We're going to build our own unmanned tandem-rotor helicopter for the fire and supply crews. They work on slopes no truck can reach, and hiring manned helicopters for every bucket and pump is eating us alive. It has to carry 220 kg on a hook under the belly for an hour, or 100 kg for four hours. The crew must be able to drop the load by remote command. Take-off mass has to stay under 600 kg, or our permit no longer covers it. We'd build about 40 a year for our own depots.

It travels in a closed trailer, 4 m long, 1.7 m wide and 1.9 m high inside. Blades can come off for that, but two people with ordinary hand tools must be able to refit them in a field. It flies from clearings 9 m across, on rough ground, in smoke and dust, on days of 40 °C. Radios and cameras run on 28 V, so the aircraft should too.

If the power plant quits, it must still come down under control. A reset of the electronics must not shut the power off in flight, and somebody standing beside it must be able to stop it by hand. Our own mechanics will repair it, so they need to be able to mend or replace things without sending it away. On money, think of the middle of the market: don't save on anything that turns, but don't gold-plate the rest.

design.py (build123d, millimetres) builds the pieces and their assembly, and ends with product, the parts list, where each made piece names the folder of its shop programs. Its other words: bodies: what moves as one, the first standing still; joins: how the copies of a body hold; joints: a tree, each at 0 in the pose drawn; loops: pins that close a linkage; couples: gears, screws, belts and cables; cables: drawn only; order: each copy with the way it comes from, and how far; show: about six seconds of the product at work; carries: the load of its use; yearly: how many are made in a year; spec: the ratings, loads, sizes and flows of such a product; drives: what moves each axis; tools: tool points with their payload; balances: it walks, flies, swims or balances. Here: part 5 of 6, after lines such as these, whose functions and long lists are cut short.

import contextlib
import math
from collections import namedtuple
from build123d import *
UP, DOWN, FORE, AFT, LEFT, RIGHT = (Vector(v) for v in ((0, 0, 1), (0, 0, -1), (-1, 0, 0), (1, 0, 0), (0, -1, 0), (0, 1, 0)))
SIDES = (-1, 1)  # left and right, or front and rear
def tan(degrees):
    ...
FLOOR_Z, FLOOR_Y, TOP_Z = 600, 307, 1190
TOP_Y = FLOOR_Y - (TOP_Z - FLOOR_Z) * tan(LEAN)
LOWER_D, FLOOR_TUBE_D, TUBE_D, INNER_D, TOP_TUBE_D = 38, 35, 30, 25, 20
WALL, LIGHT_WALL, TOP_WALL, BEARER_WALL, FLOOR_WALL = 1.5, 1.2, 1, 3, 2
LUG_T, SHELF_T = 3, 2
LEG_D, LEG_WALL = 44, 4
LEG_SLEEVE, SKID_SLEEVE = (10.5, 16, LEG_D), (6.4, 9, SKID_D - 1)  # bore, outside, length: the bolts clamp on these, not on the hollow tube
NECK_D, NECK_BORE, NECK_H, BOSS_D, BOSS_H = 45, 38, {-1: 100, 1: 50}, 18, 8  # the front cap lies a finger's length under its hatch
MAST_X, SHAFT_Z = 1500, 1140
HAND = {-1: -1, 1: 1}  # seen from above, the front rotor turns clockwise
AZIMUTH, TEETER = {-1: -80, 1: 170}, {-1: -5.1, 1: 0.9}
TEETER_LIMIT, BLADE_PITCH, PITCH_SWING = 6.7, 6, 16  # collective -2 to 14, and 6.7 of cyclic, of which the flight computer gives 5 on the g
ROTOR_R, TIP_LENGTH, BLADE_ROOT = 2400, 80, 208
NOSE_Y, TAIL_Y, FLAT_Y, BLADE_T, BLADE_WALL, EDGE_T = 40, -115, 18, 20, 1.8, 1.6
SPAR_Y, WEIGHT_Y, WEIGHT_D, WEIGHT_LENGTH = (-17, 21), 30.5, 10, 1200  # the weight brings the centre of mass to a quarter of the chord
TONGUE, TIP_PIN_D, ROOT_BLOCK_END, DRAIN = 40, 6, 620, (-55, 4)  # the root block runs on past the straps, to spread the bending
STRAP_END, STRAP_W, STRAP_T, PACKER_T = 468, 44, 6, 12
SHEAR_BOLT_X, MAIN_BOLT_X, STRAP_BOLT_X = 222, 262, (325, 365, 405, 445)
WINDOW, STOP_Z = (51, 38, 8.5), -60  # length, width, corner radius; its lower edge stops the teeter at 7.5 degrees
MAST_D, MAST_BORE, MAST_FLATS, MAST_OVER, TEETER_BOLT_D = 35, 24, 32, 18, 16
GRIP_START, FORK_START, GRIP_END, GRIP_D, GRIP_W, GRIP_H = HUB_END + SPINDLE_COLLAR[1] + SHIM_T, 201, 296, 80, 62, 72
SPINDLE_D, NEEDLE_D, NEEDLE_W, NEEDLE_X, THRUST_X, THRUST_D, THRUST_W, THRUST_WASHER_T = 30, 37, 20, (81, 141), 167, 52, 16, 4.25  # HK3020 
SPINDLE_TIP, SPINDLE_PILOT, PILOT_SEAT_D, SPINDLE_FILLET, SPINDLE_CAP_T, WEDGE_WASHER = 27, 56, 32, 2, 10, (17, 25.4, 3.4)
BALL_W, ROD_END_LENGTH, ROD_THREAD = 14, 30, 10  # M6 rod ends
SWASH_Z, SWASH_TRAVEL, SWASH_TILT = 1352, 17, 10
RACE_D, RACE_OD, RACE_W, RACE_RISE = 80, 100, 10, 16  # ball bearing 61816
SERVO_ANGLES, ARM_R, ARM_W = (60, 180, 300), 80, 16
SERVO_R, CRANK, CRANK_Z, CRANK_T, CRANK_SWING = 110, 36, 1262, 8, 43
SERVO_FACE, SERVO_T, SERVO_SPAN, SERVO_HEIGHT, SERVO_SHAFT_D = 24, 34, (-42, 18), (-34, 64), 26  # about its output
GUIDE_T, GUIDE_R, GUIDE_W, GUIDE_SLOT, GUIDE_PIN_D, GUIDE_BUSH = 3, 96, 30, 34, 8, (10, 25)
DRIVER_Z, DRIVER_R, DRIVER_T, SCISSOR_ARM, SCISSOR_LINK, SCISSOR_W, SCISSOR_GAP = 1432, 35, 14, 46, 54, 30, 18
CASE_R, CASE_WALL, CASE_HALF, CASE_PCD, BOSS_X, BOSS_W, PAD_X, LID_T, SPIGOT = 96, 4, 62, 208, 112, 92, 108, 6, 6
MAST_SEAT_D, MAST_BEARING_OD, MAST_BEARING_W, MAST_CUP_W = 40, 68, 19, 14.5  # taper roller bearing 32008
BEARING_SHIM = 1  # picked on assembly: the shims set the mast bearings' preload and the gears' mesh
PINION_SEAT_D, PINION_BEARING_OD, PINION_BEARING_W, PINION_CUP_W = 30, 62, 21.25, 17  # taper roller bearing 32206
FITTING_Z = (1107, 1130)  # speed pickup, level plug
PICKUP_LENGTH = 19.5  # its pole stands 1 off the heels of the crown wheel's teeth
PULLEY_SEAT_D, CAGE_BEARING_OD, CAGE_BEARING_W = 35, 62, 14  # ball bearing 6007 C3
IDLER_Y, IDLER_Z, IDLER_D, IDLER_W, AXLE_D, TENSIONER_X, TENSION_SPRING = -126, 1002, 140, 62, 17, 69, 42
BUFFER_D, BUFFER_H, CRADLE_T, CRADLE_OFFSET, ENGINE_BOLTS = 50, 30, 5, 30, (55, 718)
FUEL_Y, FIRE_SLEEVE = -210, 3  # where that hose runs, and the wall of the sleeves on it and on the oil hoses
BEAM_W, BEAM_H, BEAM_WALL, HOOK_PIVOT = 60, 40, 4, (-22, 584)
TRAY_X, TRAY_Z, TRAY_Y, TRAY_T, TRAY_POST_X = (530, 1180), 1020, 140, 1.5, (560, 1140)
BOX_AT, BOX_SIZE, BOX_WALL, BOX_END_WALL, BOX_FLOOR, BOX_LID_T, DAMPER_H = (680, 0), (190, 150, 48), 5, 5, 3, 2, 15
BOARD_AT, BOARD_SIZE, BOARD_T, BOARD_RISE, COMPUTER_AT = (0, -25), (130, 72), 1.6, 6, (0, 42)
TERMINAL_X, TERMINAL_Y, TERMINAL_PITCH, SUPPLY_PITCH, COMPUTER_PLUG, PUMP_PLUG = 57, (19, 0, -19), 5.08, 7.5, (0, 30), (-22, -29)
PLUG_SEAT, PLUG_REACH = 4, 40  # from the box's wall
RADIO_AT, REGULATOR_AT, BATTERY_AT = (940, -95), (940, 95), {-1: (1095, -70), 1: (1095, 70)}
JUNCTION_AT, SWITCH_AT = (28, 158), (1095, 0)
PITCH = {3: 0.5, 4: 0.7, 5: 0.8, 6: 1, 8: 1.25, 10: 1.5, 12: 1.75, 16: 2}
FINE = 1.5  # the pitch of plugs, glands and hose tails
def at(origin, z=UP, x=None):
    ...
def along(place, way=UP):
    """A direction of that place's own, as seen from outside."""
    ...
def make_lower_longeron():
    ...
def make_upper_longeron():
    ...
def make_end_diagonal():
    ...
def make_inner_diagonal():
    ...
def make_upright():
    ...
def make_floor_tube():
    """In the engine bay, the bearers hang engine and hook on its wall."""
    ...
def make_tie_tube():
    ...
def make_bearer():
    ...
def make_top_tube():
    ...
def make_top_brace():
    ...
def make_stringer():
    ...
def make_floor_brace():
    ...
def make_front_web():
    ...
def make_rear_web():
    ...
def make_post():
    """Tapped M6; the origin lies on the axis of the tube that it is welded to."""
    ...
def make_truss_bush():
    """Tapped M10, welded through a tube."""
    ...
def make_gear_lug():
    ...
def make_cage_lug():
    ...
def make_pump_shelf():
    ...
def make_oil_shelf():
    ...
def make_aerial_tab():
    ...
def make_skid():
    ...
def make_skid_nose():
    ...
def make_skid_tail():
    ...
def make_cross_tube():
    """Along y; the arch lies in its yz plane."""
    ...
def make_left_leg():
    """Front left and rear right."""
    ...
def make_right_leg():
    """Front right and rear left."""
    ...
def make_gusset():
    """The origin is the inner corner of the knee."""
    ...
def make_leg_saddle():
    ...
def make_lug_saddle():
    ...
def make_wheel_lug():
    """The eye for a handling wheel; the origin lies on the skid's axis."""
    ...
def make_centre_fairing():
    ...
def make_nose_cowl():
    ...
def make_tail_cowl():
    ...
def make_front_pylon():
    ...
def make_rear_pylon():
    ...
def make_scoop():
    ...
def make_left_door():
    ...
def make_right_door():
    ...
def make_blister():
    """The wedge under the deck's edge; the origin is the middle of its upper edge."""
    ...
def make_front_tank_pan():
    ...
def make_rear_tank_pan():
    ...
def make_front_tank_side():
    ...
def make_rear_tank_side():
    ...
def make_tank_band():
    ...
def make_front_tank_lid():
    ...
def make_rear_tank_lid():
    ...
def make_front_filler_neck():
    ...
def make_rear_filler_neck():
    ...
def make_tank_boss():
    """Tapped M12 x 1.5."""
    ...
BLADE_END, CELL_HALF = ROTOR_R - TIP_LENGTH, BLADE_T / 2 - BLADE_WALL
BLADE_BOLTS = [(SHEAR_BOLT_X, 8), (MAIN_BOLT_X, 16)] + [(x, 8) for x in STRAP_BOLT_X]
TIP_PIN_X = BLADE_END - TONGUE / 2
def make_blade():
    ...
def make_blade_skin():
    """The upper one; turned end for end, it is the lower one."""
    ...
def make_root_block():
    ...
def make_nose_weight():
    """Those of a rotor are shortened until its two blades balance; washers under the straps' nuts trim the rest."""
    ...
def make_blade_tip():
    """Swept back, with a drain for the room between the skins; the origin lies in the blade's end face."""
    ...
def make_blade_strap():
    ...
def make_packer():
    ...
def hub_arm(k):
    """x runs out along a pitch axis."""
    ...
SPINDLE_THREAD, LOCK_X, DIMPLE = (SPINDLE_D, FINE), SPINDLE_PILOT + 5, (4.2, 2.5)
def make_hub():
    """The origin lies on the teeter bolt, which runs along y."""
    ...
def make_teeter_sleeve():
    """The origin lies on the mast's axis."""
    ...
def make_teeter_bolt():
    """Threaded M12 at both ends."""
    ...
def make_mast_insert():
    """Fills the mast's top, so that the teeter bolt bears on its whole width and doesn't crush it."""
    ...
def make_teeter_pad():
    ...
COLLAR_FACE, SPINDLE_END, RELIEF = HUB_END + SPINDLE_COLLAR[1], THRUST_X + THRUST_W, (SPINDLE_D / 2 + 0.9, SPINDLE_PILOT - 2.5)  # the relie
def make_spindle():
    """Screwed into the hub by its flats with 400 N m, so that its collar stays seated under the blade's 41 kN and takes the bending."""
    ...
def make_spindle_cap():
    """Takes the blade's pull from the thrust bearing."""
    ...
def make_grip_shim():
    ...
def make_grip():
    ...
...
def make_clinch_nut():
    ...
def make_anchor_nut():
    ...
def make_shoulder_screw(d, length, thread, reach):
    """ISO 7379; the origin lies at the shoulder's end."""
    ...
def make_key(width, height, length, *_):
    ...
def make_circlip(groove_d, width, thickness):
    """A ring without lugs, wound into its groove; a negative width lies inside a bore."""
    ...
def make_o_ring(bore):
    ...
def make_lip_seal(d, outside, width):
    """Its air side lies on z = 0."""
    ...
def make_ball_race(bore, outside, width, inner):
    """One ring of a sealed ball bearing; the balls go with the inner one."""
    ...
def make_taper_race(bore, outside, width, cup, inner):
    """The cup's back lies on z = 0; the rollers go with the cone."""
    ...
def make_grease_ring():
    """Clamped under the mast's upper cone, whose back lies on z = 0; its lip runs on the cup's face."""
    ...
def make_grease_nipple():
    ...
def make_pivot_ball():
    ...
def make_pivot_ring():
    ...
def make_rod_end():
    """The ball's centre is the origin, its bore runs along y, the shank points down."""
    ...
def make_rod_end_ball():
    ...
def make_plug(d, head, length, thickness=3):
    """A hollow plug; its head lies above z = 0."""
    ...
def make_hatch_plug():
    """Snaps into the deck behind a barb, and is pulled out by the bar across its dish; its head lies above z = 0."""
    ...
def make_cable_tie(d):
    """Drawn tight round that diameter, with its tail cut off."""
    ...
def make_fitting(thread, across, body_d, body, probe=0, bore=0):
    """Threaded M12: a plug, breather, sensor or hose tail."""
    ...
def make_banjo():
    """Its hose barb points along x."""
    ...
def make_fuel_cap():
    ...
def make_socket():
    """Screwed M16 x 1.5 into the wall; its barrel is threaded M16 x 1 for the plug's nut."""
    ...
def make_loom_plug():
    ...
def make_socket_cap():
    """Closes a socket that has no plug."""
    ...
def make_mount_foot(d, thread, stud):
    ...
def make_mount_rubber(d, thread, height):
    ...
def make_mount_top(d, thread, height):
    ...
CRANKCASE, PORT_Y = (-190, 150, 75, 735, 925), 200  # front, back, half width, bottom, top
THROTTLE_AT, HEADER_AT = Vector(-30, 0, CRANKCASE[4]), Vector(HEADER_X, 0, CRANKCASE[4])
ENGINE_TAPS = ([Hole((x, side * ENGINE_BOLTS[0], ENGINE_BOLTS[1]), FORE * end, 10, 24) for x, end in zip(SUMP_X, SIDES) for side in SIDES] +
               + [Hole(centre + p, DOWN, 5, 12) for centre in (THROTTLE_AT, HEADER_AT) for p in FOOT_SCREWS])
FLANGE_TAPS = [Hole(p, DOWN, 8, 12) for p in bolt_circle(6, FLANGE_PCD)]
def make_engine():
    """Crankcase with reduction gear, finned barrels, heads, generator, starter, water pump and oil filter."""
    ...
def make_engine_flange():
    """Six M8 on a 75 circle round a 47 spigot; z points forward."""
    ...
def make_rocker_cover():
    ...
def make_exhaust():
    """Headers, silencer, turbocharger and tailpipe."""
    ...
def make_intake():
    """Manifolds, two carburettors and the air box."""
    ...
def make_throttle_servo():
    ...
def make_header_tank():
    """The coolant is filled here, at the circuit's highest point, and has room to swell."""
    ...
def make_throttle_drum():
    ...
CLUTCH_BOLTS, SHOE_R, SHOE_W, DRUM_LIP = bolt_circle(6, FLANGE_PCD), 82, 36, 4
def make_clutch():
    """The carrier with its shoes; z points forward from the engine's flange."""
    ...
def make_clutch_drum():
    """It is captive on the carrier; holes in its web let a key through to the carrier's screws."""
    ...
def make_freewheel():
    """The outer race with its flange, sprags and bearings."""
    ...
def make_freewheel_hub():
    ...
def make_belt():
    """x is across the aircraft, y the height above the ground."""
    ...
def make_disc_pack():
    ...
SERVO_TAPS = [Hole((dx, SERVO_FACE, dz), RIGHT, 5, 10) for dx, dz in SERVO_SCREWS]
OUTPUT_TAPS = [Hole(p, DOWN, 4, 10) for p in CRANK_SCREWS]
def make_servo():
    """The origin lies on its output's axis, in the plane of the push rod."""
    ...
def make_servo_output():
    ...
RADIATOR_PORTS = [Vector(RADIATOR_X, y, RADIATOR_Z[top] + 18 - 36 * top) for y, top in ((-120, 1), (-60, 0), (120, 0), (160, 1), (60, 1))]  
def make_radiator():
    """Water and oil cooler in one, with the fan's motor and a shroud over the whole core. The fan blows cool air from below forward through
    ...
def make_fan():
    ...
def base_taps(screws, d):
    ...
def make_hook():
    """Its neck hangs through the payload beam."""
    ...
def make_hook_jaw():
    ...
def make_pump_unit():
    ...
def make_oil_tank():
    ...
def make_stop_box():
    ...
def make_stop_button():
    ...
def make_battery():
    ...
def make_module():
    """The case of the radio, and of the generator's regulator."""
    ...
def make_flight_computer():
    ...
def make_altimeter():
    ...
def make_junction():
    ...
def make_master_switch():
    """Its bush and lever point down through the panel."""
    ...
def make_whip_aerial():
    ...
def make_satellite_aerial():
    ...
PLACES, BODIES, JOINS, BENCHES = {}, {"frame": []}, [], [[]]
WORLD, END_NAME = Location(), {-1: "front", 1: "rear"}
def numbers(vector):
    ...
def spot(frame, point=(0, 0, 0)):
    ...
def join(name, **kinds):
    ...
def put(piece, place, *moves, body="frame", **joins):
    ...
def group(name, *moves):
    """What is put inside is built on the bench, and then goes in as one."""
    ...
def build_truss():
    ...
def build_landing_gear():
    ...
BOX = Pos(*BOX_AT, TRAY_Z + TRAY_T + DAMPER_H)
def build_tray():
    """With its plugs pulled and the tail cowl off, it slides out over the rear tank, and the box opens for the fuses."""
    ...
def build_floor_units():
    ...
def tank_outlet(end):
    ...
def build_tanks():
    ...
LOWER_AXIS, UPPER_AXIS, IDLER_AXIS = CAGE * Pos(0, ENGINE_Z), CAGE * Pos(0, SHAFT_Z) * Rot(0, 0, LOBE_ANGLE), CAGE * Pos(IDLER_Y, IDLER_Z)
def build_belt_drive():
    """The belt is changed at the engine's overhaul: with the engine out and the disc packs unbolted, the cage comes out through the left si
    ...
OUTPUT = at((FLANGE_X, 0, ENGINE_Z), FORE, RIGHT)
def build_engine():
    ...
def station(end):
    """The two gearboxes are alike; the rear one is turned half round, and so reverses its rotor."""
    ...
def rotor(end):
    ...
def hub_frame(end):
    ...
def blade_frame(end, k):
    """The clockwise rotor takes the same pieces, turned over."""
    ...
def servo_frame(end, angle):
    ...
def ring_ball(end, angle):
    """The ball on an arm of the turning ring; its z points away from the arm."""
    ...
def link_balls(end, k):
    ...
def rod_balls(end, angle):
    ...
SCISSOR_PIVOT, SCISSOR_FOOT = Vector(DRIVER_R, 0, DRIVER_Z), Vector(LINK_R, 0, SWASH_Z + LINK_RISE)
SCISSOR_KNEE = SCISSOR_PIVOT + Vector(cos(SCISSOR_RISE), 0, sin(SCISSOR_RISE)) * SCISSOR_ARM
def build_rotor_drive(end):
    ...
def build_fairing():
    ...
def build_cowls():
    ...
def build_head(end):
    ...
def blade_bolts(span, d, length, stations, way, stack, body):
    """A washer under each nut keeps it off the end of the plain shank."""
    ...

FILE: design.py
def build_blades(end):
    for k in range(2):
        span, blade = blade_frame(end, k), f"{END_NAME[end]} blade {k + 1}"
        out, up = along(span, AFT), UP * HAND[end]
        with group(blade, out * 100):
            spar = put("Blade", span, body=blade)
            places = [span * Pos((BLADE_ROOT + BLADE_END) / 2, 0, 0) * Rot(0, 90 - 90 * side, 0) for side in SIDES]
            skins = [put("Blade skin", place, along(place) * 15, body=blade, glue=spar) for place in places]
            join(skins[0], glue=skins[1])
            put("Root block", span, out * (BLADE_ROOT - ROOT_BLOCK_END - 10), body=blade, glue=spar)
            put("Nose weight", span * at((BLADE_END, WEIGHT_Y, 0), FORE), out * (WEIGHT_LENGTH + 10), body=blade, glue=spar)
            put("Blade tip", span * Pos(BLADE_END, 0, 0), out * (TONGUE + 10), body=blade, glue=spar)
            put("Tip pin", span * Pos(TIP_PIN_X, 0, -BLADE_T / 2), along(span) * 25, body=blade, press=spar)
            faces = [span * Rot(90 - 90 * side, 0, 0) * Pos(0, 0, BLADE_T / 2) for side in SIDES]
            straps = [put("Blade strap", face, along(face) * 15, body=blade) for face in faces]
            for face, strap in zip(faces, straps):  # bonded, so that the fork's bolts are sheared and not bent
                put("Packer", face * Pos(0, 0, STRAP_T), along(face) * 15, body=blade, glue=strap)
            blade_bolts(span, 8, 45, STRAP_BOLT_X, up, BLADE_T + 2 * STRAP_T, blade)
        for (x, d), length in zip(BLADE_BOLTS, (85, 100)):
            blade_bolts(span, d, length, [x], up, GRIP_H, blade)


build_truss()
build_landing_gear()
build_floor_units()
build_belt_drive()
build_tanks()
build_engine()
for end in SIDES:
    build_rotor_drive(end)
build_fairing()
build_tray()
for end in SIDES:
    build_head(end)
build_cowls()
for end in SIDES:
    build_blades(end)


def copies(piece, shape):
    return [place * shape for place in PLACES[piece]]


if __name__ == "__main__":
    assembly = Compound(children=[
        *copies("Lower longeron", make_lower_longeron()),  # Lower longeron
        *copies("Inner diagonal", make_inner_diagonal()),  # Inner diagonal
        *copies("Upright", make_upright()),  # Upright
        *copies("End diagonal", make_end_diagonal()),  # End diagonal
        *copies("Stringer", make_stringer()),  # Stringer
        *copies("Upper longeron", make_upper_longeron()),  # Upper longeron
        *copies("Front web", make_front_web()),  # Front web
        *copies("Rear web", make_rear_web()),  # Rear web
        *copies("Post", make_post()),  # Post
        *copies("Truss bush", make_truss_bush()),  # Truss bush
        *copies("Cage lug", make_cage_lug()),  # Cage lug
        *copies("Gear lug", make_gear_lug()),  # Gear lug
        *copies("Floor tube", make_floor_tube()),  # Floor tube
        *copies("Tie tube", make_tie_tube()),  # Tie tube
        *copies("Top tube", make_top_tube()),  # Top tube
        *copies("Top brace", make_top_brace()),  # Top brace
        *copies("Bearer", make_bearer()),  # Bearer
        *copies("Floor brace", make_floor_brace()),  # Floor brace
        *copies("Pump shelf", make_pump_shelf()),  # Pump shelf
        *copies("Oil shelf", make_oil_shelf()),  # Oil shelf
        *copies("Aerial tab", make_aerial_tab()),  # Aerial tab
        *copies("Tube plug", make_plug(LOWER_D - 2 * LIGHT_WALL + 0.08, LOWER_D, 15)),  # Tube plug
        *copies("Cross tube", make_cross_tube()),  # Cross tube
        *copies("Left leg", make_left_leg()),  # Left leg
        *copies("Gusset", make_gusset()),  # Gusset
        *copies("Leg saddle", make_leg_saddle()),  # Leg saddle
        *copies("Leg band", make_ring(LEG_D, LEG_D + 8, 20)),  # Leg band
        *copies("Right leg", make_right_leg()),  # Right leg
        *copies("Leg sleeve", make_ring(*LEG_SLEEVE)),  # Leg sleeve
        *copies("Hex bolt M10x65", make_hex_bolt(10, 65)),  # Hex bolt M10x65
        *copies("Lock nut M10", make_lock_nut(10)),  # Lock nut M10
        *copies("Skid", make_skid()),  # Skid
        *copies("Skid sleeve", make_ring(*SKID_SLEEVE)),  # Skid sleeve
        *copies("Skid nose", make_skid_nose()),  # Skid nose
        *copies("Skid tail", make_skid_tail()),  # Skid tail
        *copies("Lug saddle", make_lug_saddle()),  # Lug saddle
        *copies("Wheel lug", make_wheel_lug()),  # Wheel lug
        *copies("Cap screw M6x60", make_cap_screw(6, 60)),  # Cap screw M6x60
        *copies("Lock nut M6", make_lock_nut(6)),  # Lock nut M6
        *copies("Altimeter", make_altimeter()),  # Altimeter
        *copies("Cap screw M4x10", make_cap_screw(4, 10)),  # Cap screw M4x10
        *copies("Whip aerial", make_whip_aerial()),  # Whip aerial
        *copies("Cable tie", make_cable_tie(LOWER_D)),  # Cable tie
        *copies("Thin nut M12", make_thin_nut(12)),  # Thin nut M12
        *copies("Oil tank", make_oil_tank()),  # Oil tank
        *copies("Cap screw M5x10", make_cap_screw(5, 10)),  # Cap screw M5x10
        *copies("Pump unit", make_pump_unit()),  # Pump unit
        *copies("Stop box", make_stop_box()),  # Stop box
        *copies("Stop button", make_stop_button()),  # Stop button
        *copies("Payload beam", make_payload_beam()),  # Payload beam
        *copies("Release hook", make_hook()),  # Release hook
        *copies("Hook jaw", make_hook_jaw()),  # Hook jaw
        *copies("Cap screw M5x12", make_cap_screw(5, 12)),  # Cap screw M5x12
        *copies("Cap screw M10x25", make_cap_screw(10, 25)),  # Cap screw M10x25
        *copies("Cage plate", make_cage_plate()),  # Cage plate
        *copies("Cage bearing outer", make_ball_race(PULLEY_SEAT_D, CAGE_BEARING_OD, CAGE_BEARING_W, inner=False)),  # Cage bearing outer
        *copies("Cage bearing inner", make_ball_race(PULLEY_SEAT_D, CAGE_BEARING_OD, CAGE_BEARING_W, inner=True)),  # Cage bearing inner
        *copies("Lower shaft", make_lower_shaft()),  # Lower shaft
        *copies("Key 12x8x70", make_key(*PULLEY_KEY)),  # Key 12x8x70
        *copies("Lower pulley", make_lower_pulley()),  # Lower pulley
        *copies("Upper shaft", make_upper_shaft()),  # Upper shaft
        *copies("Upper pulley", make_upper_pulley()),  # Upper pulley
        *copies("Freewheel", make_freewheel()),  # Freewheel
        *copies("Freewheel hub", make_freewheel_hub()),  # Freewheel hub
        *copies("Cap screw M8x20", make_cap_screw(8, 20)),  # Cap screw M8x20
        *copies("Belt", make_belt()),  # Belt
        *copies("Cage spacer", make_cage_spacer()),  # Cage spacer
        *copies("Hex bolt M10x25", make_hex_bolt(10, 25)),  # Hex bolt M10x25
        *copies("Key 10x8x50", make_key(*CLUTCH_KEY)),  # Key 10x8x50
        *copies("Key 8x7x40", make_key(*HUB_KEY)),  # Key 8x7x40
        *copies("Coupling hub", make_coupling_hub()),  # Coupling hub
        *copies("End washer", make_ring(10.5, 38, 3)),  # End washer
        *copies("Idler", make_idler()),  # Idler
        *copies("Idler bearing outer", make_ball_race(*IDLER_BEARING, inner=False)),  # Idler bearing outer
        *copies("Idler bearing inner", make_ball_race(*IDLER_BEARING, inner=True)),  # Idler bearing inner
        *copies("Idler sleeve", make_ring(AXLE_D + 0.2, 22, CAGE_INSIDE - IDLER_W / 2)),  # Idler sleeve
        *copies("Idler axle", make_idler_axle()),  # Idler axle
        *copies("Tension anchor", make_tension_anchor()),  # Tension anchor
        *copies("Washer M8", make_ring(*WASHER[8])),  # Washer M8
        *copies("Tension spring", make_tension_spring()),  # Tension spring
        *copies("Hex bolt M8x200", make_hex_bolt(8, 200)),  # Hex bolt M8x200
        *copies("Hex bolt M10x30", make_hex_bolt(10, 30)),  # Hex bolt M10x30
        *copies("Front tank pan", make_front_tank_pan()),  # Front tank pan
        *copies("Tank boss", make_tank_boss()),  # Tank boss
        *copies("Front tank lid", make_front_tank_lid()),  # Front tank lid
        *copies("Front tank side", make_front_tank_side()),  # Front tank side
        *copies("Front filler neck", make_front_filler_neck()),  # Front filler neck
        *copies("Front level sender", make_fitting(10, 22, 24, 12, probe=380)),  # Front level sender
        *copies("Fuel cap", make_fuel_cap()),  # Fuel cap
        *copies("Banjo", make_banjo()),  # Banjo
        *copies("Button screw M6x12", make_button_screw(6, 12)),  # Button screw M6x12
        *copies("Rear tank pan", make_rear_tank_pan()),  # Rear tank pan
        *copies("Rear tank lid", make_rear_tank_lid()),  # Rear tank lid
        *copies("Rear tank side", make_rear_tank_side()),  # Rear tank side
        *copies("Tank band", make_tank_band()),  # Tank band
        *copies("Rear filler neck", make_rear_filler_neck()),  # Rear filler neck
        *copies("Rear level sender", make_fitting(10, 22, 24, 12, probe=250)),  # Rear level sender
        *copies("Engine mount foot", make_mount_foot(BUFFER_D, 10, 28)),  # Engine mount foot
        *copies("Engine mount rubber", make_mount_rubber(BUFFER_D, 10, BUFFER_H)),  # Engine mount rubber
        *copies("Engine mount top", make_mount_top(BUFFER_D, 10, BUFFER_H)),  # Engine mount top
        *copies("Engine", make_engine()),  # Engine
        *copies("Exhaust", make_exhaust()),  # Exhaust
        *copies("Intake", make_intake()),  # Intake
        *copies("Engine flange", make_engine_flange()),  # Engine flange
        *copies("Rocker cover", make_rocker_cover()),  # Rocker cover
        *copies("Cap screw M6x30", make_cap_screw(6, 30)),  # Cap screw M6x30
        *copies("Throttle servo", make_throttle_servo()),  # Throttle servo
        *copies("Throttle drum", make_throttle_drum()),  # Throttle drum
        *copies("Header tank", make_header_tank()),  # Header tank
        *copies("Clutch", make_clutch()),  # Clutch
        *copies("Clutch drum", make_clutch_drum()),  # Clutch drum
        *copies("Cradle", make_cradle()),  # Cradle
        *copies("Hex bolt M10x14", make_hex_bolt(10, 14)),  # Hex bolt M10x14
        *copies("Radiator", make_radiator()),  # Radiator
        *copies("Fan", make_fan()),  # Fan
        *copies("Heat shield", make_heat_shield()),  # Heat shield
        *copies("Front shaft", make_front_shaft()),  # Front shaft
        *copies("Shaft flange", make_shaft_flange()),  # Shaft flange
        *copies("Disc pack", make_disc_pack()),  # Disc pack
        *copies("Cap screw M8x30", make_cap_screw(8, 30)),  # Cap screw M8x30
        *copies("Lock nut M8", make_lock_nut(8)),  # Lock nut M8
        *copies("Sump cover", make_sump_cover()),  # Sump cover
        *copies("Case O-ring", make_o_ring(189)),  # Case O-ring
        *copies("Front mast", make_front_mast()),  # Front mast
        *copies("Mast plug", make_plug(MAST_BORE - 0.1, MAST_BORE + 4, 8, 1)),  # Mast plug
        *copies("Mast insert", make_mast_insert()),  # Mast insert
        *copies("Crown wheel", make_crown_wheel()),  # Crown wheel
        *copies("Mast shim", make_ring(MAST_SEAT_D + 0.1, 50, BEARING_SHIM)),  # Mast shim
        *copies("Grease ring", make_grease_ring()),  # Grease ring
        *copies("Mast bearing outer", make_taper_race(MAST_SEAT_D, MAST_BEARING_OD, MAST_BEARING_W, MAST_CUP_W, inner=False)),  # Mast bearing outer
        *copies("Mast bearing inner", make_taper_race(MAST_SEAT_D, MAST_BEARING_OD, MAST_BEARING_W, MAST_CUP_W, inner=True)),  # Mast bearing inner
        *copies("Gear case", make_gear_case()),  # Gear case
        *copies("Cap screw M6x20", make_cap_screw(6, 20)),  # Cap screw M6x20
        *copies("Steady", make_steady()),  # Steady
        *copies("Tower", make_tower()),  # Tower
        *copies("Mast seal", make_lip_seal(*MAST_SEAL)),  # Mast seal
        *copies("Pinion", make_pinion()),  # Pinion
        *copies("Pinion shim", make_ring(PINION_SEAT_D + 0.1, 42, BEARING_SHIM)),  # Pinion shim
        *copies("Pinion bearing outer", make_taper_race(PINION_SEAT_D, PINION_BEARING_OD, PINION_BEARING_W, PINION_CUP_W, inner=False)),  # Pinion bearing outer
        *copies("Pinion bearing inner", make_taper_race(PINION_SEAT_D, PINION_BEARING_OD, PINION_BEARING_W, PINION_CUP_W, inner=True)),  # Pinion bearing inner
        *copies("Bearing spacer", make_bearing_spacer()),  # Bearing spacer
        *copies("Pinion cartridge", make_pinion_cartridge()),  # Pinion cartridge
        *copies("Cartridge O-ring", make_o_ring(75)),  # Cartridge O-ring
        *copies("Hub seal", make_lip_seal(*HUB_SEAL)),  # Hub seal
        *copies("Speed pickup", make_fitting(PICKUP_LENGTH, 17, 12, 16)),  # Speed pickup
        *copies("Level plug", make_fitting(10, 17, 14, 1.5)),  # Level plug
        *copies("Breather", make_fitting(10, 17, 15, 10, bore=3)),  # Breather
        *copies("Grease nipple", make_grease_nipple()),  # Grease nipple
        *copies("Drain plug", make_fitting(9, 17, 12, 10)),  # Drain plug
        *copies("Mounting plate", make_mounting_plate()),  # Mounting plate
        *copies("Cap screw M6x25", make_cap_screw(6, 25)),  # Cap screw M6x25
        *copies("Sleeve", make_sleeve()),  # Sleeve
        *copies("Servo bracket", make_servo_bracket()),  # Servo bracket
        *copies("Cap screw M6x12", make_cap_screw(6, 12)),  # Cap screw M6x12
        *copies("Servo", make_servo()),  # Servo
        *copies("Servo output", make_servo_output()),  # Servo output
        *copies("Button screw M5x12", make_button_screw(5, 12)),  # Button screw M5x12
        *copies("Servo crank", make_servo_crank()),  # Servo crank
        *copies("Cap screw M4x16", make_cap_screw(4, 16)),  # Cap screw M4x16
        *copies("Junction", make_junction()),  # Junction
        *copies("Cap screw M4x12", make_cap_screw(4, 12)),  # Cap screw M4x12
        *copies("Fixed ring", make_fixed_ring()),  # Fixed ring
        *copies("Pivot outer", make_pivot_ring()),  # Pivot outer
        *copies("Pivot inner", make_pivot_ball()),  # Pivot inner
        *copies("Pivot circlip", make_circlip(71, -5, 2.5)),  # Pivot circlip
        *copies("Turning ring", make_turning_ring()),  # Turning ring
        *copies("Swash bearing outer", make_ball_race(RACE_D, RACE_OD, RACE_W, inner=False)),  # Swash bearing outer
        *copies("Swash bearing inner", make_ball_race(RACE_D, RACE_OD, RACE_W, inner=True)),  # Swash bearing inner
        *copies("Ring circlip", make_circlip(103.5, -6, 3)),  # Ring circlip
        *copies("Race circlip", make_circlip(76.5, 5, 2.5)),  # Race circlip
        *copies("Stop collar", make_stop_collar()),  # Stop collar
        *copies("Set screw M5x6", make_set_screw(5, 6)),  # Set screw M5x6
        *copies("Guide", make_guide()),  # Guide
        *copies("Cap screw M6x10", make_cap_screw(6, 10)),  # Cap screw M6x10
        *copies("Guide bush", make_ring(GUIDE_PIN_D + 0.05, *GUIDE_BUSH)),  # Guide bush
        *copies("Guide pin", make_shoulder_screw(GUIDE_PIN_D, 30, 6, 11)),  # Guide pin
        *copies("Push rod", make_stud(6, 50)),  # Push rod
        *copies("Thin nut M6", make_thin_nut(6)),  # Thin nut M6
        *copies("Rod end", make_rod_end()),  # Rod end
        *copies("Rod end ball", make_rod_end_ball()),  # Rod end ball
        *copies("Driver", make_driver()),  # Driver
        *copies("Scissor link", make_scissor_link()),  # Scissor link
        *copies("Scissor arm", make_scissor_arm()),  # Scissor arm
        *copies("Scissor pin", make_shoulder_screw(6, SCISSOR_W, 5, 9.5)),  # Scissor pin
        *copies("Lock nut M5", make_lock_nut(5)),  # Lock nut M5
        *copies("Washer M10", make_ring(*WASHER[10])),  # Washer M10
        *copies("Rear shaft", make_rear_shaft()),  # Rear shaft
        *copies("Rear mast", make_rear_mast()),  # Rear mast
        *copies("Centre fairing", make_centre_fairing()),  # Centre fairing
        *copies("Clinch nut", make_clinch_nut()),  # Clinch nut
        *copies("Blister", make_blister()),  # Blister
        *copies("Scoop", make_scoop()),  # Scoop
        *copies("Front pylon", make_front_pylon()),  # Front pylon
        *copies("Anchor nut", make_anchor_nut()),  # Anchor nut
        *copies("Rear pylon", make_rear_pylon()),  # Rear pylon
        *copies("Satellite aerial", make_satellite_aerial()),  # Satellite aerial
        *copies("Hatch plug", make_hatch_plug()),  # Hatch plug
        *copies("Left door", make_left_door()),  # Left door
        *copies("Button screw M5x8", make_button_screw(5, 8)),  # Button screw M5x8
        *copies("Right door", make_right_door()),  # Right door
        *copies("Tray", make_tray()),  # Tray
        *copies("Master switch", make_master_switch()),  # Master switch
        *copies("Damper foot", make_mount_foot(15, 4, 10)),  # Damper foot
        *copies("Damper rubber", make_mount_rubber(15, 4, DAMPER_H)),  # Damper rubber
        *copies("Damper top", make_mount_top(15, 4, DAMPER_H)),  # Damper top
        *copies("Lock nut M4", make_lock_nut(4)),  # Lock nut M4

        *copies("Avionics box", make_avionics_box()),  # Avionics box
        *copies("Flight computer", make_flight_computer()),  # Flight computer
        *copies("Sealing screw M4x10", make_cap_screw(4, 10)),  # Sealing screw M4x10
        *copies("Power board", make_power_board()),  # Power board
        *copies("Cap screw M3x6", make_cap_screw(3, 6)),  # Cap screw M3x6
        *copies("Socket", make_socket()),  # Socket
        *copies("Socket cap", make_socket_cap()),  # Socket cap
        *copies("Sealing screw M4x6", make_cap_screw(4, 6)),  # Sealing screw M4x6
        *copies("Box gasket", make_box_gasket()),  # Box gasket
        *copies("Box lid", make_box_lid()),  # Box lid
        *copies("Radio", make_module()),  # Radio
        *copies("Regulator", make_module()),  # Regulator
        *copies("Starter battery", make_battery()),  # Starter battery
        *copies("Backup battery", make_battery()),  # Backup battery
        *copies("Loom plug", make_loom_plug()),  # Loom plug
        *copies("Front link", make_front_link()),  # Front link
        *copies("Left-hand nut M6", make_thin_nut(6)),  # Left-hand nut M6
        *copies("Left-hand rod end", make_rod_end()),  # Left-hand rod end
        *copies("Left-hand rod end ball", make_rod_end_ball()),  # Left-hand rod end ball
        *copies("Hub", make_hub()),  # Hub
        *copies("Teeter bush", make_teeter_bush()),  # Teeter bush
        *copies("Teeter pad", make_teeter_pad()),  # Teeter pad
        *copies("Teeter sleeve", make_teeter_sleeve()),  # Teeter sleeve
        *copies("Grip shim", make_grip_shim()),  # Grip shim
        *copies("Grip", make_grip()),  # Grip
        *copies("Needle bearing", make_ring(SPINDLE_D + 0.01, NEEDLE_D, NEEDLE_W)),  # Needle bearing
        *copies("Pitch horn", make_pitch_horn()),  # Pitch horn
        *copies("Thrust race", make_ring(SPINDLE_D + 2, THRUST_D, THRUST_W - THRUST_WASHER_T - 0.02)),  # Thrust race
        *copies("Thrust washer", make_ring(SPINDLE_D, THRUST_D - 0.5, THRUST_WASHER_T)),  # Thrust washer
        *copies("Spindle", make_spindle()),  # Spindle
        *copies("Spindle cap", make_spindle_cap()),  # Spindle cap
        *copies("Wedge washer", make_ring(*WEDGE_WASHER)),  # Wedge washer
        *copies("Spindle bolt M16x40", make_hex_bolt(16, 40)),  # Spindle bolt M16x40
        *copies("Spindle O-ring", make_o_ring(49)),  # Spindle O-ring
        *copies("Dog screw M6x12", make_dog_screw(6, 12, (4, 3))),  # Dog screw M6x12
        *copies("Teeter bolt", make_teeter_bolt()),  # Teeter bolt
        *copies("Washer M12", make_ring(*WASHER[12])),  # Washer M12
        *copies("Lock nut M12", make_lock_nut(12)),  # Lock nut M12
        *copies("Rear link", make_rear_link()),  # Rear link
        *copies("Nose cowl", make_nose_cowl()),  # Nose cowl
        *copies("Tail cowl", make_tail_cowl()),  # Tail cowl
        *copies("Blade", make_blade()),  # Blade
        *copies("Blade skin", make_blade_skin()),  # Blade skin
        *copies("Root block", make_root_block()),  # Root block
        *copies("Nose weight", make_nose_weight()),  # Nose weight
        *copies("Blade tip", make_blade_tip()),  # Blade tip
        *copies("Tip pin", make_dowel(TIP_PIN_D, BLADE_T)),  # Tip pin
        *copies("Blade strap", make_blade_strap()),  # Blade strap
        *copies("Packer", make_packer()),  # Packer
        *copies("Blade bolt M8x45", make_blade_bolt(8, 45)),  # Blade bolt M8x45
        *copies("Blade bolt M8x85", make_blade_bolt(8, 85)),  # Blade bolt M8x85
        *copies("Blade bolt M16x100", make_blade_bolt(16, 100)),  # Blade bolt M16x100
        *copies("Washer M16", make_ring(*WASHER[16])),  # Washer M16
        *copies("Lock nut M16", make_lock_nut(16)),  # Lock nut M16
    ])


# ---------------------------------------------------------------- The product

def made(material, finish, *names):
    return {name: {"folder": name.lower().replace(" ", "_"), "material": material, "finish": finish} for name in names}


def bought(name, material, finish, grams, threads=(), **more):
    return {"bought": name, "material": material, "finish": finish, "grams": grams, **({"threads": list(threads)} if threads else {}), **more}


def thread(d, start, end, male=False, pitch=None):
    return {"male": male, "d": d, "pitch": pitch or PITCH[d], "from": numbers(start), "to": numbers(end)}


def tapped(holes):
    return [thread(hole.d, hole.at, Vector(hole.at) + Vector(hole.along) * hole.depth, pitch=hole.pitch) for hole in holes]


def stud(d, length, pitch=None):
    return [thread(d, (0, 0, 0), (0, 0, -length), True, pitch)]


STANDARDS = {"Cap screw": "ISO4762", "Button screw": "ISO7380", "Hex bolt": "ISO4017", "Set screw": "ISO4026", "Lock nut": "ISO10511", "Thin nut": "ISO4035", "Washer": "ISO7089"}
RED, LIME, WHITE, BLACK, CHARCOAL, BLADE_PAINT, ANODISED = "#d42a45 paint", "#d6dc1e paint", "#e4e6ea paint", "#151517 paint", "#26282c paint", "#8c7068 paint", "#18181a anodised aluminium"
ENGINE = "turbocharged flat-four petrol motor for aircraft, 1.2 l, 85 kW, with 2.43 reduction gear, generator, ignition, and a CAN interface for its starter and sensors"
SERVO = "brushless flight servo 28 V, 20 N m rated, 32 peak, 4 A, with driver, CAN input, absolute encoder and tang output"
CLUTCH = "centrifugal clutch 180, 450 N m, with elastic coupling, keyed bore 35"
FREEWHEEL = "flanged sprag freewheel with bearings, keyed bore 40, 800 N m"
THROTTLE = "brushless throttle servo 28 V, 4 N m, 1 A, with CAN input and cable drum"
HOOK = "cargo release hook 500 kg, latched by hand and sprung open within 0.1 s, with latch solenoid 28 V 4 A, driver and CAN input"
RADIATOR = "water and oil radiator 390 x 350 x 50, 39 kW, with guarded pusher fan 330 and its brushless motor 28 V 500 W with driver and thermostat"
STOP = "emergency stop station 68 x 68, 40 mm head, 2 NC and 1 NO, tapped base"
ROD_END = "female rod end M6, {}-hand, bore 6, ball 14 wide, 6.8 kN"

PIECES = {
    **made("structural steel S355", LIME, "Lower longeron", "Upper longeron", "Inner diagonal", "End diagonal", "Upright", "Floor tube", "Tie tube", "Top tube", "Top brace", "Bearer", "Post", "Truss bush",
           "Cage lug", "Gear lug", "Pump shelf", "Oil shelf", "Aerial tab", "Stringer", "Floor brace", "Front web", "Rear web"),
    **made("aluminium 6061-T6", WHITE, "Cross tube", "Left leg", "Right leg", "Gusset", "Leg saddle"),
    **made("aluminium 6061-T6", "#c4c6c8 paint", "Skid", "Lug saddle"),
    **made("aluminium 6061-T6", "#55585e paint", "Wheel lug"),
    **made("PA12", "#b4b6b8 plastic", "Skid nose", "Skid tail"),
    **made("aluminium 5052-H32", RED, "Centre fairing"),
    **made("ASA", "#d42a45 plastic", "Nose cowl", "Tail cowl", "Front pylon", "Rear pylon", "Scoop", "Left door", "Right door"),
    **made("PA12", RED, "Blister", "Blade tip"),
    **made("aluminium 5052-H32", CHARCOAL, "Front tank pan", "Rear tank pan", "Front tank side", "Rear tank side", "Front tank lid", "Rear tank lid", "Tank band"),
    **made("aluminium 6061-T6", CHARCOAL, "Front filler neck", "Rear filler neck", "Tank boss"),
    **made("aluminium 6061-T6", BLADE_PAINT, "Blade", "Blade skin"),
    **made("aluminium 7075-T6", ANODISED, "Hub", "Grip", "Pitch horn", "Packer", "Driver", "Scissor arm", "Fixed ring", "Turning ring", "Sleeve", "Stop collar", "Servo crank", "Lower pulley", "Upper pulley"),
    **made("aluminium 7075-T6", "aluminium", "Blade strap", "Cage spacer"),
    **made("aluminium 6061-T6", "aluminium", "Root block", "Idler", "Mounting plate", "Shaft flange", "Front shaft", "Rear shaft", "Cage plate", "Payload beam", "Avionics box"),
    **made("aluminium 6061-T6", ANODISED, "Gear case", "Tower", "Sump cover", "Pinion cartridge"),
    **made("aluminium 5052-H32", "aluminium", "Servo bracket", "Guide", "Cradle", "Tray", "Box lid", "Steady"),
    **made("case-hardening steel 16MnCr5", "ground steel", "Pinion", "Crown wheel"),
    **made("stainless steel 420", "ground steel", "Teeter sleeve"),
    **made("case-hardening steel 16MnCr5", "blackened steel", "Spindle"),
    **made("alloy steel 42CrMo4", "bright steel", "Front mast", "Rear mast", "Teeter bolt", "Coupling hub", "Lower shaft", "Upper shaft", "Bearing spacer", "Idler axle", "Tension anchor", "Mast insert", "Spindle cap"),
    **made("stainless steel 303", "blackened steel", "Front link", "Rear link"),
    **made("stainless steel 303", "stainless steel", "Scissor link", "Nose weight"),
    **made("phosphor bronze", "bronze", "Grip shim"),
    **made("spring steel", "spring steel", "Tension spring"),
    **made("rubber NBR", "black rubber", "Teeter pad"),
    **made("foam", "black foam", "Box gasket"),
    **made("FR4", "green plastic", "Power board"),
    **made("stainless steel 304", "stainless steel", "Heat shield"),
    **{piece: {"bought": piece.replace(kind, standard)} for piece in PLACES for kind, standard in STANDARDS.items() if piece.startswith(kind + " M")},
    **{piece: bought(ENGINE, "aluminium", finish, grams, threads) for piece, finish, grams, threads in (
        ("Engine", "#3a3b3e paint", 59000, tapped(ENGINE_TAPS)), ("Engine flange", "bright steel", 1200, tapped(FLANGE_TAPS)), ("Exhaust", "#4a4440 paint", 7500, ()), ("Intake", BLACK, 3500, ()))},
    "Rocker cover": bought("rocker cover for the aero engine", "aluminium", "#2f6fa8 paint", 180),
    "Throttle servo": bought(THROTTLE, "aluminium", BLACK, 180),
    "Throttle drum": bought(THROTTLE, "aluminium", "aluminium", 25),
    "Clutch": bought(CLUTCH, "steel", "blackened steel", 2400),
    "Clutch drum": bought(CLUTCH, "steel", "blackened steel", 1800),
    "Freewheel": bought(FREEWHEEL, "steel", "bright steel", 1250),
    "Freewheel hub": bought(FREEWHEEL, "steel", "bright steel", 850),
    "Belt": bought("high-power timing belt HTD 1092-14M-55, rated 100 kW on 36 teeth at 2400 rpm", "rubber", "black rubber", 600),
    "Disc pack": bought("flexible disc pack, 4 x M8 on 72, 300 N m, 1 mm of end float each way", "stainless steel", "stainless steel", 110),
    "Radiator": bought(RADIATOR, "aluminium", BLACK, 4200),
    "Fan": bought(RADIATOR, "PA6-GF30", "black plastic", 350),
    "Header tank": bought("coolant header tank 0.35 l with pressure cap 1.2 bar", "aluminium", "aluminium", 260),
    "Oil tank": bought("dry-sump oil tank 2 l", "aluminium", "aluminium", 700, tapped(base_taps(OIL_TANK_SCREWS, 5))),
    "Pump unit": bought("twin fuel pump unit 28 V, 1 A each: a pump and a non-return valve for each tank, and a filter", "aluminium", "#55585e paint", 900, tapped(base_taps(PUMP_SCREWS, 5))),
    "Stop box": bought(STOP, "ABS", "grey plastic", 120, tapped(base_taps(STOP_SCREWS, 4))),
    "Stop button": bought(STOP, "PA6", "red plastic", 14),
    "Release hook": bought(HOOK, "aluminium", BLACK, 900, tapped(base_taps(HOOK_SCREWS, 5))),
    "Hook jaw": bought(HOOK, "steel", "bright steel", 75),
    "Servo": bought(SERVO, "aluminium", BLACK, 580, tapped(SERVO_TAPS)),
    "Servo output": bought(SERVO, "steel", "bright steel", 70, tapped(OUTPUT_TAPS)),
    "Starter battery": bought("LiFePO4 starter battery 12.8 V 7.5 Ah with protection, thermistor and remote on-off", "ABS", "black plastic", 1300, tapped(base_taps(BATTERY_SCREWS, 5))),
    "Backup battery": bought("LiFePO4 battery 25.6 V 4 Ah with protection at 40 A, thermistor and remote on-off", "ABS", "black plastic", 1300, tapped(base_taps(BATTERY_SCREWS, 5))),
    "Radio": bought("data radio 28 V 8 W", "aluminium", BLACK, 200, tapped(base_taps(MODULE_SCREWS, 5))),
    "Regulator": bought("generator regulator 28 V 60 A with fused outputs of 40 and 25 A, and charging outputs for both batteries", "aluminium", "aluminium", 400, tapped(base_taps(MODULE_SCREWS, 5))),
    "Flight computer": bought("flight computer 28 V 6 W with inertial units, barometer, satellite receiver that takes a reference station's corrections, and four CAN ports", "aluminium", BLACK, 130, tapped(base_taps(COMPUTER_SCREWS, 4))),
    "Altimeter": bought("radar altimeter 28 V 3 W", "ABS", "black plastic", 110, tapped(base_taps(ALTIMETER_SCREWS, 4))),
    "Junction": bought("sealed junction block for six keyed plugs, 28 V 20 A", "PA6", "black plastic", 40),
    "Master switch": bought("sealed two-pole toggle switch with locking lever, M12 bush", "PA6", "black plastic", 30, stud(12, 10)),
    "Whip aerial": bought("rubber-covered whip aerial with M12 stud", "brass", "black rubber", 50, stud(12, 12)),
    "Satellite aerial": bought("satellite navigation aerial 60 with M12 stud", "ASA", "black plastic", 60, stud(12, 12)),
    "Socket": bought("sealed keyed panel socket M16 x 1.5 with 2 power contacts of 40 A and 8 signal contacts", "aluminium", ANODISED, 14, stud(16, 8, FINE) + [thread(16, (0, 0, PLUG_SEAT), (0, 0, PLUG_SEAT + 9), True, 1)]),
    "Loom plug": bought("sealed keyed cable plug with coupling nut M16 x 1, 2 power contacts of 40 A and 8 signal contacts", "aluminium", ANODISED, 22, [thread(16, (0, 0, PLUG_SEAT), (0, 0, PLUG_SEAT + 9), pitch=1)]),
    "Socket cap": bought("sealing cap M16 x 1 for a panel socket", "aluminium", ANODISED, 8, [thread(16, (0, 0, PLUG_SEAT), (0, 0, PLUG_SEAT + 9), pitch=1)]),
    "Clinch nut": {"bought": "CLINCH M5"},
    "Push rod": {"bought": "ROD M6x50"},
    "Tip pin": {"bought": "ISO2338 6x20"},
    "Case O-ring": bought("O-ring 189 x 2, FKM", "rubber FKM", "black rubber", 3.5),
    "Cartridge O-ring": bought("O-ring 75 x 2, FKM", "rubber FKM", "black rubber", 1.4),
    "Spindle O-ring": {"bought": "ORING 49x2"},
    **{f"Blade bolt M{d}x{length}": bought(f"close-tolerance hexagon bolt M{d} x {length}, plain shank {plain:g}, 10.9", "alloy steel", "zinc steel", grams, [thread(d, (0, 0, -plain), (0, 0, -length), True)])
       for ((d, length), plain), grams in zip(BLADE_BOLT_SHANK.items(), (22, 38, 190))},
    "Spindle bolt M16x40": bought("hexagon bolt M16 x 40, ISO 4017, 10.9", "alloy steel", "zinc steel", 93, stud(16, 40)),
    "Wedge washer": bought("pair of wedge-locking washers M16, 17 x 25.4 x 3.4", "steel", "zinc steel", 7),
    "Dog screw M6x12": bought("set screw with dog point M6 x 12, ISO 4028", "alloy steel", "blackened steel", 1.7, stud(6, 9)),
    "Teeter bush": bought("flanged composite bush 25 x 28 x 21.5, flange 35", "mild steel strip with sintered bronze and PTFE lining", "tin-plated steel", 24.03),
    **{f"Sealing screw M4x{length}": bought(f"sealing socket screw M4 x {length} with an O-ring under its head", "stainless steel", "stainless steel", 2, stud(4, length)) for length in (6, 10)},
    "Mast shim": bought("shim ring 40 x 50 x 1, steel, DIN 988", "steel", "bright steel", 5),
    "Pinion shim": bought("shim ring 30 x 42 x 1, steel, DIN 988", "steel", "bright steel", 5),
    "Leg sleeve": bought("spacer sleeve 10.5 x 16 x 44", "aluminium", "aluminium", 14),
    "Skid sleeve": bought("spacer sleeve 6.4 x 9 x 44", "aluminium", "aluminium", 4),
    "Anchor nut": bought("bonded anchor nut M5", "stainless steel", "stainless steel", 2, [thread(5, (0, 0, 0), (0, 0, 5))]),
    "Tube plug": bought("tube end plug for tube 38 x 1.2", "LDPE", "black plastic", 7),
    "Hatch plug": bought("hole plug 100 with sunk finger grip and tether", "LDPE", "#d42a45 plastic", 30),
    "Mast plug": bought("cup plug 24, for retaining compound", "steel", "zinc steel", 12),
    "Leg band": bought("self-fusing rubber tape 20 wide", "rubber", "black rubber", 15),
    "Cable tie": bought("cable tie 4.8 x 200, nylon, 220 N", "PA6", "black plastic", 1.3, flexible=True),
    "Fuel cap": bought("vented fuel cap M45 x 1.5 with gasket", "aluminium", BLACK, 50, [thread(NECK_D, (0, 0, -10), (0, 0, 0), pitch=FINE)]),
    "Front level sender": bought("capacitive fuel level sender 390, M12 x 1.5 with sealing ring", "aluminium", "aluminium", 90, stud(12, 10, FINE)),
    "Rear level sender": bought("capacitive fuel level sender 260, M12 x 1.5 with sealing ring", "aluminium", "aluminium", 70, stud(12, 10, FINE)),
    "Banjo": bought("banjo union M12 x 1.5 with sealing rings and barb for 8 mm fuel line", "brass", "brass", 35, stud(12, 9, FINE)),
    "Speed pickup": bought(f"magnetic speed pickup M12 x 1.5, {PICKUP_LENGTH} long, with sealing ring", "stainless steel", "stainless steel", 35, stud(12, PICKUP_LENGTH, FINE)),
    "Level plug": bought("screw plug M12x1.5 with sealing ring", "steel", "zinc steel", 14, stud(12, 10, FINE)),
    "Breather": bought("gearbox breather M12 x 1.5", "brass", "brass", 18, stud(12, 10, FINE)),
    "Grease nipple": bought("grease nipple M6, DIN 71412 A, straight", "zinc steel", "zinc steel", 3.1, stud(6, 5.5)),
    "Grease ring": bought("sheet steel sealing ring for the cup of a taper roller bearing 32008", "steel", "zinc steel", 6),
    "Drain plug": bought("magnetic drain plug M12 x 1.5 with sealing ring and temperature sensor", "steel", "zinc steel", 25, stud(12, 9, FINE)),
    "End washer": bought("shaft end washer 10.5 x 38 x 3", "steel", "zinc steel", 25),
    "Idler sleeve": bought("spacer sleeve 17.2 x 22 x 23", "aluminium", "aluminium", 9),
    "Key 8x7x40": bought("round-ended feather key 8 x 7 x 40 to DIN 6885", "steel C45", "bright steel", 17),
    "Key 10x8x50": bought("round-ended feather key 10 x 8 x 50 to DIN 6885", "steel C45", "bright steel", 30),
    "Key 12x8x70": bought("round-ended feather key 12 x 8 x 70 to DIN 6885", "steel C45", "bright steel", 51),
    "Race circlip": bought("spiral retaining circlip without lugs for shaft 80, 5 x 2.5, groove 76.5 x 2.65", "spring steel", "blackened spring steel", 24, flexible=True),
    "Pivot circlip": bought("spiral retaining circlip without lugs for bore 68, 5 x 2.5, groove 71 x 2.65", "spring steel", "blackened spring steel", 19, flexible=True),
    "Ring circlip": bought("spiral retaining circlip without lugs for bore 100, 6 x 3, groove 103.5 x 3.15", "spring steel", "blackened spring steel", 41, flexible=True),
    "Mast seal": bought("rotary shaft seal 35 x 52 x 7, type A, FKM", "rubber FKM", "black rubber", 17),
    "Hub seal": bought("rotary shaft seal 45 x 65 x 8, type A, FKM", "rubber FKM", "black rubber", 30),
    "Guide pin": bought("shoulder screw 8 x 30, M6, ISO 7379, 12.9", "alloy steel 12.9", "blackened steel", 19, stud(6, 11)),
    "Guide bush": bought("polymer plain bush 8 x 10 x 25", "acetal (POM)", "grey plastic", 1),
    "Scissor pin": bought("shoulder screw 6 x 30, M5, ISO 7379, 12.9", "alloy steel 12.9", "blackened steel", 10, stud(5, 9.5)),
    **{piece + part: entry for piece, hand in (("Rod end", "right"), ("Left-hand rod end", "left")) for name in [ROD_END.format(hand)]
       for part, entry in (("", bought(name, "zinc steel", "zinc steel", 20, [thread(6, (0, 0, -ROD_END_LENGTH), (0, 0, 12 - ROD_END_LENGTH))])), (" ball", bought(name, "bearing steel", "chrome", 6)))},
    "Left-hand nut M6": bought("thin hexagon nut M6, left-hand, ISO 4035", "steel", "zinc steel", 1.5, [thread(6, (0, 0, 0), (0, 0, 3))]),
    "Needle bearing": bought("sealed needle bearing HK3020-2RS, 30 x 37 x 20", "bearing steel", "bright steel", 39),
    **{f"{piece} {part}": bought(name, "bearing steel", "ground steel", grams) for piece, name, weights in (
        ("Cage bearing", "sealed ball bearing 6007 C3, 35 x 62 x 14", (75, 80)), ("Swash bearing", "sealed ball bearing 61816, 80 x 100 x 10", (70, 82)), ("Pivot", "spherical plain bearing GEH40, 40 x 68 x 40, lined", (190, 360)),
        ("Idler bearing", "sealed ball bearing 6003-2RS C3, 17 x 35 x 10", (18, 21)), ("Mast bearing", "taper roller bearing 32008, 40 x 68 x 19", (89, 181)), ("Pinion bearing", "taper roller bearing 32206, 30 x 62 x 21.25", (95, 190))) for part, grams in zip(("outer", "inner"), weights)},
    **{piece: bought("cylindrical roller thrust bearing 81206, 30 x 52 x 16, 64 kN dynamic, 141 static", "bearing steel", "ground steel", grams) for piece, grams in (("Thrust race", 78), ("Thrust washer", 45))},
    **{f"{piece} {part}": entry for piece, name, rubber, d, length, height, weights in (("Engine mount", "bonded silicone rubber engine mount for 200 C, 50 across and 30 high, M10 stud and socket", "silicone", 10, 28, BUFFER_H, (55, 55, 42)),
                                                                                      ("Damper", "bonded rubber instrument mount, 15 across and 15 high, M4 stud and socket", "rubber", 4, 10, DAMPER_H, (3, 2, 2)))
       for part, entry in (("foot", bought(name, "zinc steel", "zinc steel", weights[0], stud(d, length))), ("rubber", bought(name, rubber, "black rubber", weights[1])),
                           ("top", bought(name, "zinc steel", "zinc steel", weights[2], [thread(d, (0, 0, height), (0, 0, height - d))])))},
}
for piece, lining in (("Centre fairing", BLACK), *[(piece, "black plastic") for piece in ("Nose cowl", "Tail cowl", "Front pylon", "Rear pylon", "Scoop")]):
    PIECES[piece]["inside"] = lining
PIECES["Spindle"]["threads"] = [thread(SPINDLE_THREAD[0], (0, 0, SPINDLE_TIP), (0, 0, RELIEF[1] - 1.5), True, SPINDLE_THREAD[1])]
PIECES["Hub"]["threads"] = [thread(SPINDLE_THREAD[0], *[spot(hub_arm(k), (x, 0, 0)) for x in (SPINDLE_PILOT - 0.5, WINDOW[0] / 2)], pitch=SPINDLE_THREAD[1]) for k in range(2)]


def joint(name, on, moves, frame, axis=UP, kind="hinge", limit=None, **more):
    return {"name": name, "type": kind, "on": on, "moves": moves, "at": numbers(frame.position), "axis": numbers(along(frame, axis)), **({"range": [-limit, limit]} if limit else {}), **more}


def ball_loop(rod_body, other, ball):
    return {"between": [rod_body, other], "type": "ball", "at": numbers(ball.position), "axis": numbers(along(ball))}


JOINTS = [
    joint("engine", "frame", "engine output", OUTPUT),
    joint("clutch", "engine output", "lower shaft", OUTPUT * Pos(0, 0, SHOE_W / 2), holds_by=["Clutch-1", "Clutch drum-1"]),
    joint("shafts", "frame", "shafts", UPPER_AXIS, DOWN),
    joint("freewheel", "shafts", "upper pulley", UPPER_AXIS, DOWN, holds_by=["Freewheel-1", "Freewheel hub-1"]),
    joint("idler", "frame", "idler", IDLER_AXIS, DOWN),
    joint("fan", "frame", "fan", PLACES["Fan"][0]),
    joint("throttle", "frame", "throttle drum", Pos(THROTTLE_AT), range=[0, 80]),
    joint("release", "frame", "hook jaw", Pos(0, *HOOK_PIVOT), FORE, range=[0, 70]),
]
LOOPS, SERVO_DRIVES = [], []
for end, name in END_NAME.items():
    shaft, fixed, turning, centre = name + " mast", name + " fixed ring", name + " turning ring", station(end) * Pos(0, 0, SWASH_Z)
    JOINTS += [
        joint(name + " rotor", "frame", shaft, rotor(end) * Pos(0, 0, SHAFT_Z), UP * HAND[end]),
        joint(name + " teeter", shaft, name + " hub", hub_frame(end), LEFT, range=[round(side * TEETER_LIMIT - TEETER[end], 1) for side in SIDES], holds_by="load"),
        joint(name + " collective", "frame", name + " slider", centre, kind="slide", limit=SWASH_TRAVEL),
        joint(name + " cyclic", name + " slider", fixed, centre, kind="ball", range={"tilt": [-SWASH_TILT, SWASH_TILT], "lean": [-SWASH_TILT, SWASH_TILT], "turn": [-2, 2]}),
        joint(name + " guide", fixed, name + " guide bush", centre * Pos(GUIDE_R, 0, 0), AFT, "slide", range=[-2, 3]),
        joint(name + " swash", fixed, turning, centre * Pos(0, 0, RACE_RISE), UP * HAND[end]),
        joint(name + " scissor arm", shaft, name + " scissor arm", rotor(end) * Pos(SCISSOR_PIVOT), LEFT, limit=45),
        joint(name + " scissor knee", name + " scissor arm", name + " scissor link", rotor(end) * Pos(SCISSOR_KNEE), LEFT, limit=60),
    ]
    LOOPS.append(ball_loop(name + " scissor link", turning, ring_ball(end, 0)))
    LOOPS.append({"between": ["frame", name + " guide bush"], "type": "slot", "at": numbers(spot(centre, (GUIDE_R + GUIDE_T / 2, 0, 0))), "axis": numbers(along(centre, AFT)), "along": numbers(UP)})
    for k in range(2):
        blade, link, (foot, horn) = f"{name} blade {k + 1}", f"{name} link {k + 1}", link_balls(end, k)
        JOINTS += [joint(f"{name} pitch {k + 1}", name + " hub", blade, blade_frame(end, k) * Pos(GRIP_START, 0, 0), AFT * HAND[end], limit=PITCH_SWING), joint(link, turning, link, foot, kind="ball", limit=16)]
        LOOPS.append(ball_loop(link, blade, horn))
    for k, angle in enumerate(SERVO_ANGLES, 1):
        crank, push, (foot, arm), number = f"{name} crank {k}", f"{name} rod {k}", rod_balls(end, angle), k + 3 * (end > 0)
        JOINTS += [joint(f"{name} servo {k}", "frame", crank, servo_frame(end, angle), RIGHT, limit=CRANK_SWING), joint(push, crank, push, foot, kind="ball", limit=16)]
        LOOPS.append(ball_loop(push, fixed, arm))
        SERVO_DRIVES.append({"joint": f"{name} servo {k}", "by": [f"Servo-{number}", f"Servo output-{number}"], "rated": 20, "peak": 32, "speed": 150})


def cable(d, *corners, frame=WORLD, bend=None, finish="black rubber"):
    """Straight runs between the corners, with a bend of three diameters at each."""
    points = [spot(frame, corner) for corner in corners]
    ways = [(b - a).normalized() for a, b in zip(points, points[1:])]
    through = [(points[0], ways[0])]
    for point, before, after in zip(points[1:], ways, ways[1:]):
        reach = (bend or 3.3 * d) * tan(before.get_angle(after) / 2)
        through += [(point - before * reach, before), (point + after * reach, after)]
    return {"d": d, "finish": finish, "through": [["frame", numbers(point), numbers(way)] for point, way in through + [(points[-1], ways[-1])]]}


def loom(d, *corners):
    """A loom, or a lead that runs in one for part of its way."""
    return cable(d, *corners, bend=26)


def sleeved(d, *corners):
    """A hose in a fire sleeve of glass braid and silicone, clamped shut at both ends."""
    return cable(d + 2 * FIRE_SLEEVE, *corners, finish="black silicone fire sleeve")


def from_box(end, y, x):
    """A loom's first run, from its plug."""
    return (BOX_AT[0] + end * (BOX_X + PLUG_REACH), y, LOOM_Z), (x, y, LOOM_Z)


def pylon_leads(end):
    x, y, z = *JUNCTION_AT, PLATE_TOP + 11
    plugs = [[spot(Rot(0, 0, angle), (SERVO_R - 12, SERVO_FACE + SERVO_T + out, CRANK_Z)) for out in (reach, 8)] for angle, reach in zip(SERVO_ANGLES, (58, 44, 46))]
    ways = ((5, (x - 18, y - 2, z), (-64, y - 2, z), *plugs[0]), (5, (x - 18, y - 8, z), (-60, y - 8, z), (-150, 40, z), (-150, -100, z + 10), *plugs[1]), (5, (x + 18, y - 8, z), (70, y - 8, z), (138, 60, z), *plugs[2]),
            (4, (x - 18, y + 4, z), (-100, 140, z), (-160, 0, FITTING_Z[0]), (-PAD_X - 22, 0, FITTING_Z[0])), (4, (x - 18, y + 8, z), (-100, 146, z), (-130, 50, SUMP_Z - 11), (-6, 0, SUMP_Z - 11)))
    return [cable(*way, frame=station(end)) for way in ways]


def box_leads():
    """Inside the box: the cores from the sockets to the board's terminals, and the data leads from the sockets to the flight computer."""
    z, back, face, computer, top = BOX_FLOOR + BOARD_RISE + BOARD_T + 6, BOX_X - 8, TERMINAL_X + 5, (COMPUTER_AT[1], BOX_FLOOR + 12), BOX_FLOOR + 26
    leads = []
    for end in SIDES:
        for y, row in zip(SOCKET_Y[::-1], TERMINAL_Y):
            d, pitch = (3.5, SUPPLY_PITCH) if end > 0 and y > 0 else (2.5, TERMINAL_PITCH)  # 6 and 2.5 square millimetres of aircraft wire
            for pole, finish in ((end, "red plastic"), (-end, "black plastic")):
                start, to = y + pole * (d / 2 + 0.05), BOARD_AT[1] + row + pole * pitch / 2
                leads.append(cable(d, (end * back, start, SOCKET_Z), (end * 75.5, start, SOCKET_Z), (end * 73.5, to, z), (end * face, to, z), frame=BOX, finish=finish))
        leads.append(cable(3, (end * back, SOCKET_Y[0], SOCKET_Z), (end * 74, SOCKET_Y[0], SOCKET_Z), (end * 70, 0, 40), (end * 66, *computer), (end * 50, *computer), frame=BOX))
    for end, y, x in ((-1, SOCKET_Y[3], -40), (-1, SOCKET_Y[2], -30), (-1, SOCKET_Y[1], -20), (1, SOCKET_Y[1], 30)):  # a CAN port each for the front, engine, floor and rear looms
        leads.append(cable(2.5, (end * back, y, SOCKET_Z + 3), (end * 78, y, SOCKET_Z + 3), (end * 64, y, 45), (x, COMPUTER_AT[1], 45), (x, COMPUTER_AT[1], top), frame=BOX))
    supply, pumps = ((BOARD_AT[0] + x, BOARD_AT[1] + y) for x, y in (COMPUTER_PLUG, PUMP_PLUG))
    for x, finish in ((CAMERA_X - 1.3, "red plastic"), (CAMERA_X + 1.3, "black plastic")):  # the camera's socket, over the flight computer
        leads.append(cable(2.5, (x, BOX_Y - 8, SOCKET_Z + 4), (x, supply[1], SOCKET_Z + 4), (x, supply[1], z), frame=BOX, finish=finish))
    return leads + [cable(3, (*supply, z), (*supply, 42), (*COMPUTER_AT, 42), (*COMPUTER_AT, top), frame=BOX),
                    cable(3, (*pumps, z + 5), (*pumps, 40), (-58, SOCKET_Y[1], 40), (-78, SOCKET_Y[1], SOCKET_Z - 3), (-back, SOCKET_Y[1], SOCKET_Z - 3), frame=BOX)]


LOOM_Z, PLUG_X, PLUG_Z, CELL_X, RAIL_Z, SILL_Z = BOX.position.Z + SOCKET_Z, RADIO_AT[0] - 53, TRAY_Z + TRAY_T + 14, BATTERY_AT[1][0] - 80, TOP_Z + TUBE_D / 2 + 4, FLOOR_Z + 26
FRONT_LOOM = (*from_box(-1, 42, 510), (450, 140, 1150), (400, 145, RAIL_Z), (340, TOP_Y, RAIL_Z))
ENGINE_LOOM, SENSOR_LOOM = from_box(-1, 14, 70), from_box(-1, -42, 510)
LOW_Y, LOW_Z = LOWER_D / 2 + 3 - FLOOR_Y, FLOOR_Z - 10  # the floor loom lies low on the left longeron, away from the headers
FLOOR_LOOM = (*from_box(-1, -14, 480), (420, -150, 1020), (325, -175, 1000), (325, -262, SILL_Z + 30), (290, LOW_Y, LOW_Z))
PUMP_Z, HOSE_Z, CARB_X, CARB_Y = FLOOR_Z + SHELF_T + 36, FLOOR_Z + 27, 118, PORT_Y - 35
BANJOS = {end: [spot(tank_outlet(end), (x, 0, BOSS_H + 11)) for x in (32, 70)] for end in SIDES}
PORTS = [(port + FORE * 10, port + FORE * reach) for port, reach in zip(RADIATOR_PORTS, (90, 80, 68, 60, 50))]

# Electrics
# The master switch under the tray turns both batteries on and off through their protection boards.
# 28 V bus: engine generator and regulator, fused 40 A, to J1; the 25.6 V backup battery, protected at 40 A, to J2, which takes over through an ideal diode. It carries 21 A in flight, and 38 for a moment.
# The radiator's fan, 18 A, has the regulator's second output, fused 25 A, to itself; it doesn't load the backup battery.
# 12.8 V: the starter battery feeds the starter, 120 A for seconds, by its own pair of cables. The regulator charges both batteries.
# The front, rear, engine and floor looms each carry their supply from the board and a data lead from a CAN port of the flight computer; both meet in the loom's socket.
# J3 and J4, fused 15 A each: rear and front loom to the junction blocks, and from each to three swashplate servos (4 A peak each, with their own drivers and encoders).
#     The same data leads bring back the speed pickups, the gearbox temperature sensors, the satellite aerials and the front level sender.
# J5, fused 10 A: engine loom to the throttle servo (1 A) and to the engine's interface, which reads its sensors, and works the starter's solenoid (4 A) and the ignition on command.
# J6, fused 7.5 A: floor loom to the release hook (4 A).
# J8, fused 3 A for each fuel pump (1 A): through the resting contact of relay K1, the floor loom, and a closed contact of the stop button.
#     K1 opens only while the flight computer drives it, so the engine runs on through a reset or a broken lead.
# The stop button breaks both pumps' leads, and earths the ignition by a lead of its own; the servos stay powered for autorotation.
# J7, fused 2 A: flight computer, and from it the radio, the radar altimeter and the rear level sender.
# J9, fused 3 A: the free socket on the box's right side, for a camera (2 A).
# Each lead holds both its poles. The plugs at the units, the hose clamps and the ties that hold looms and hoses to the tubes are not drawn
CABLES = [
    loom(8, *from_box(1, 42, 835), (865, 75, PLUG_Z), (PLUG_X, 75, PLUG_Z)),  # regulator
    loom(8, *from_box(1, 14, 900), (970, 50, LOOM_Z), (CELL_X, 50, LOOM_Z)),  # backup battery
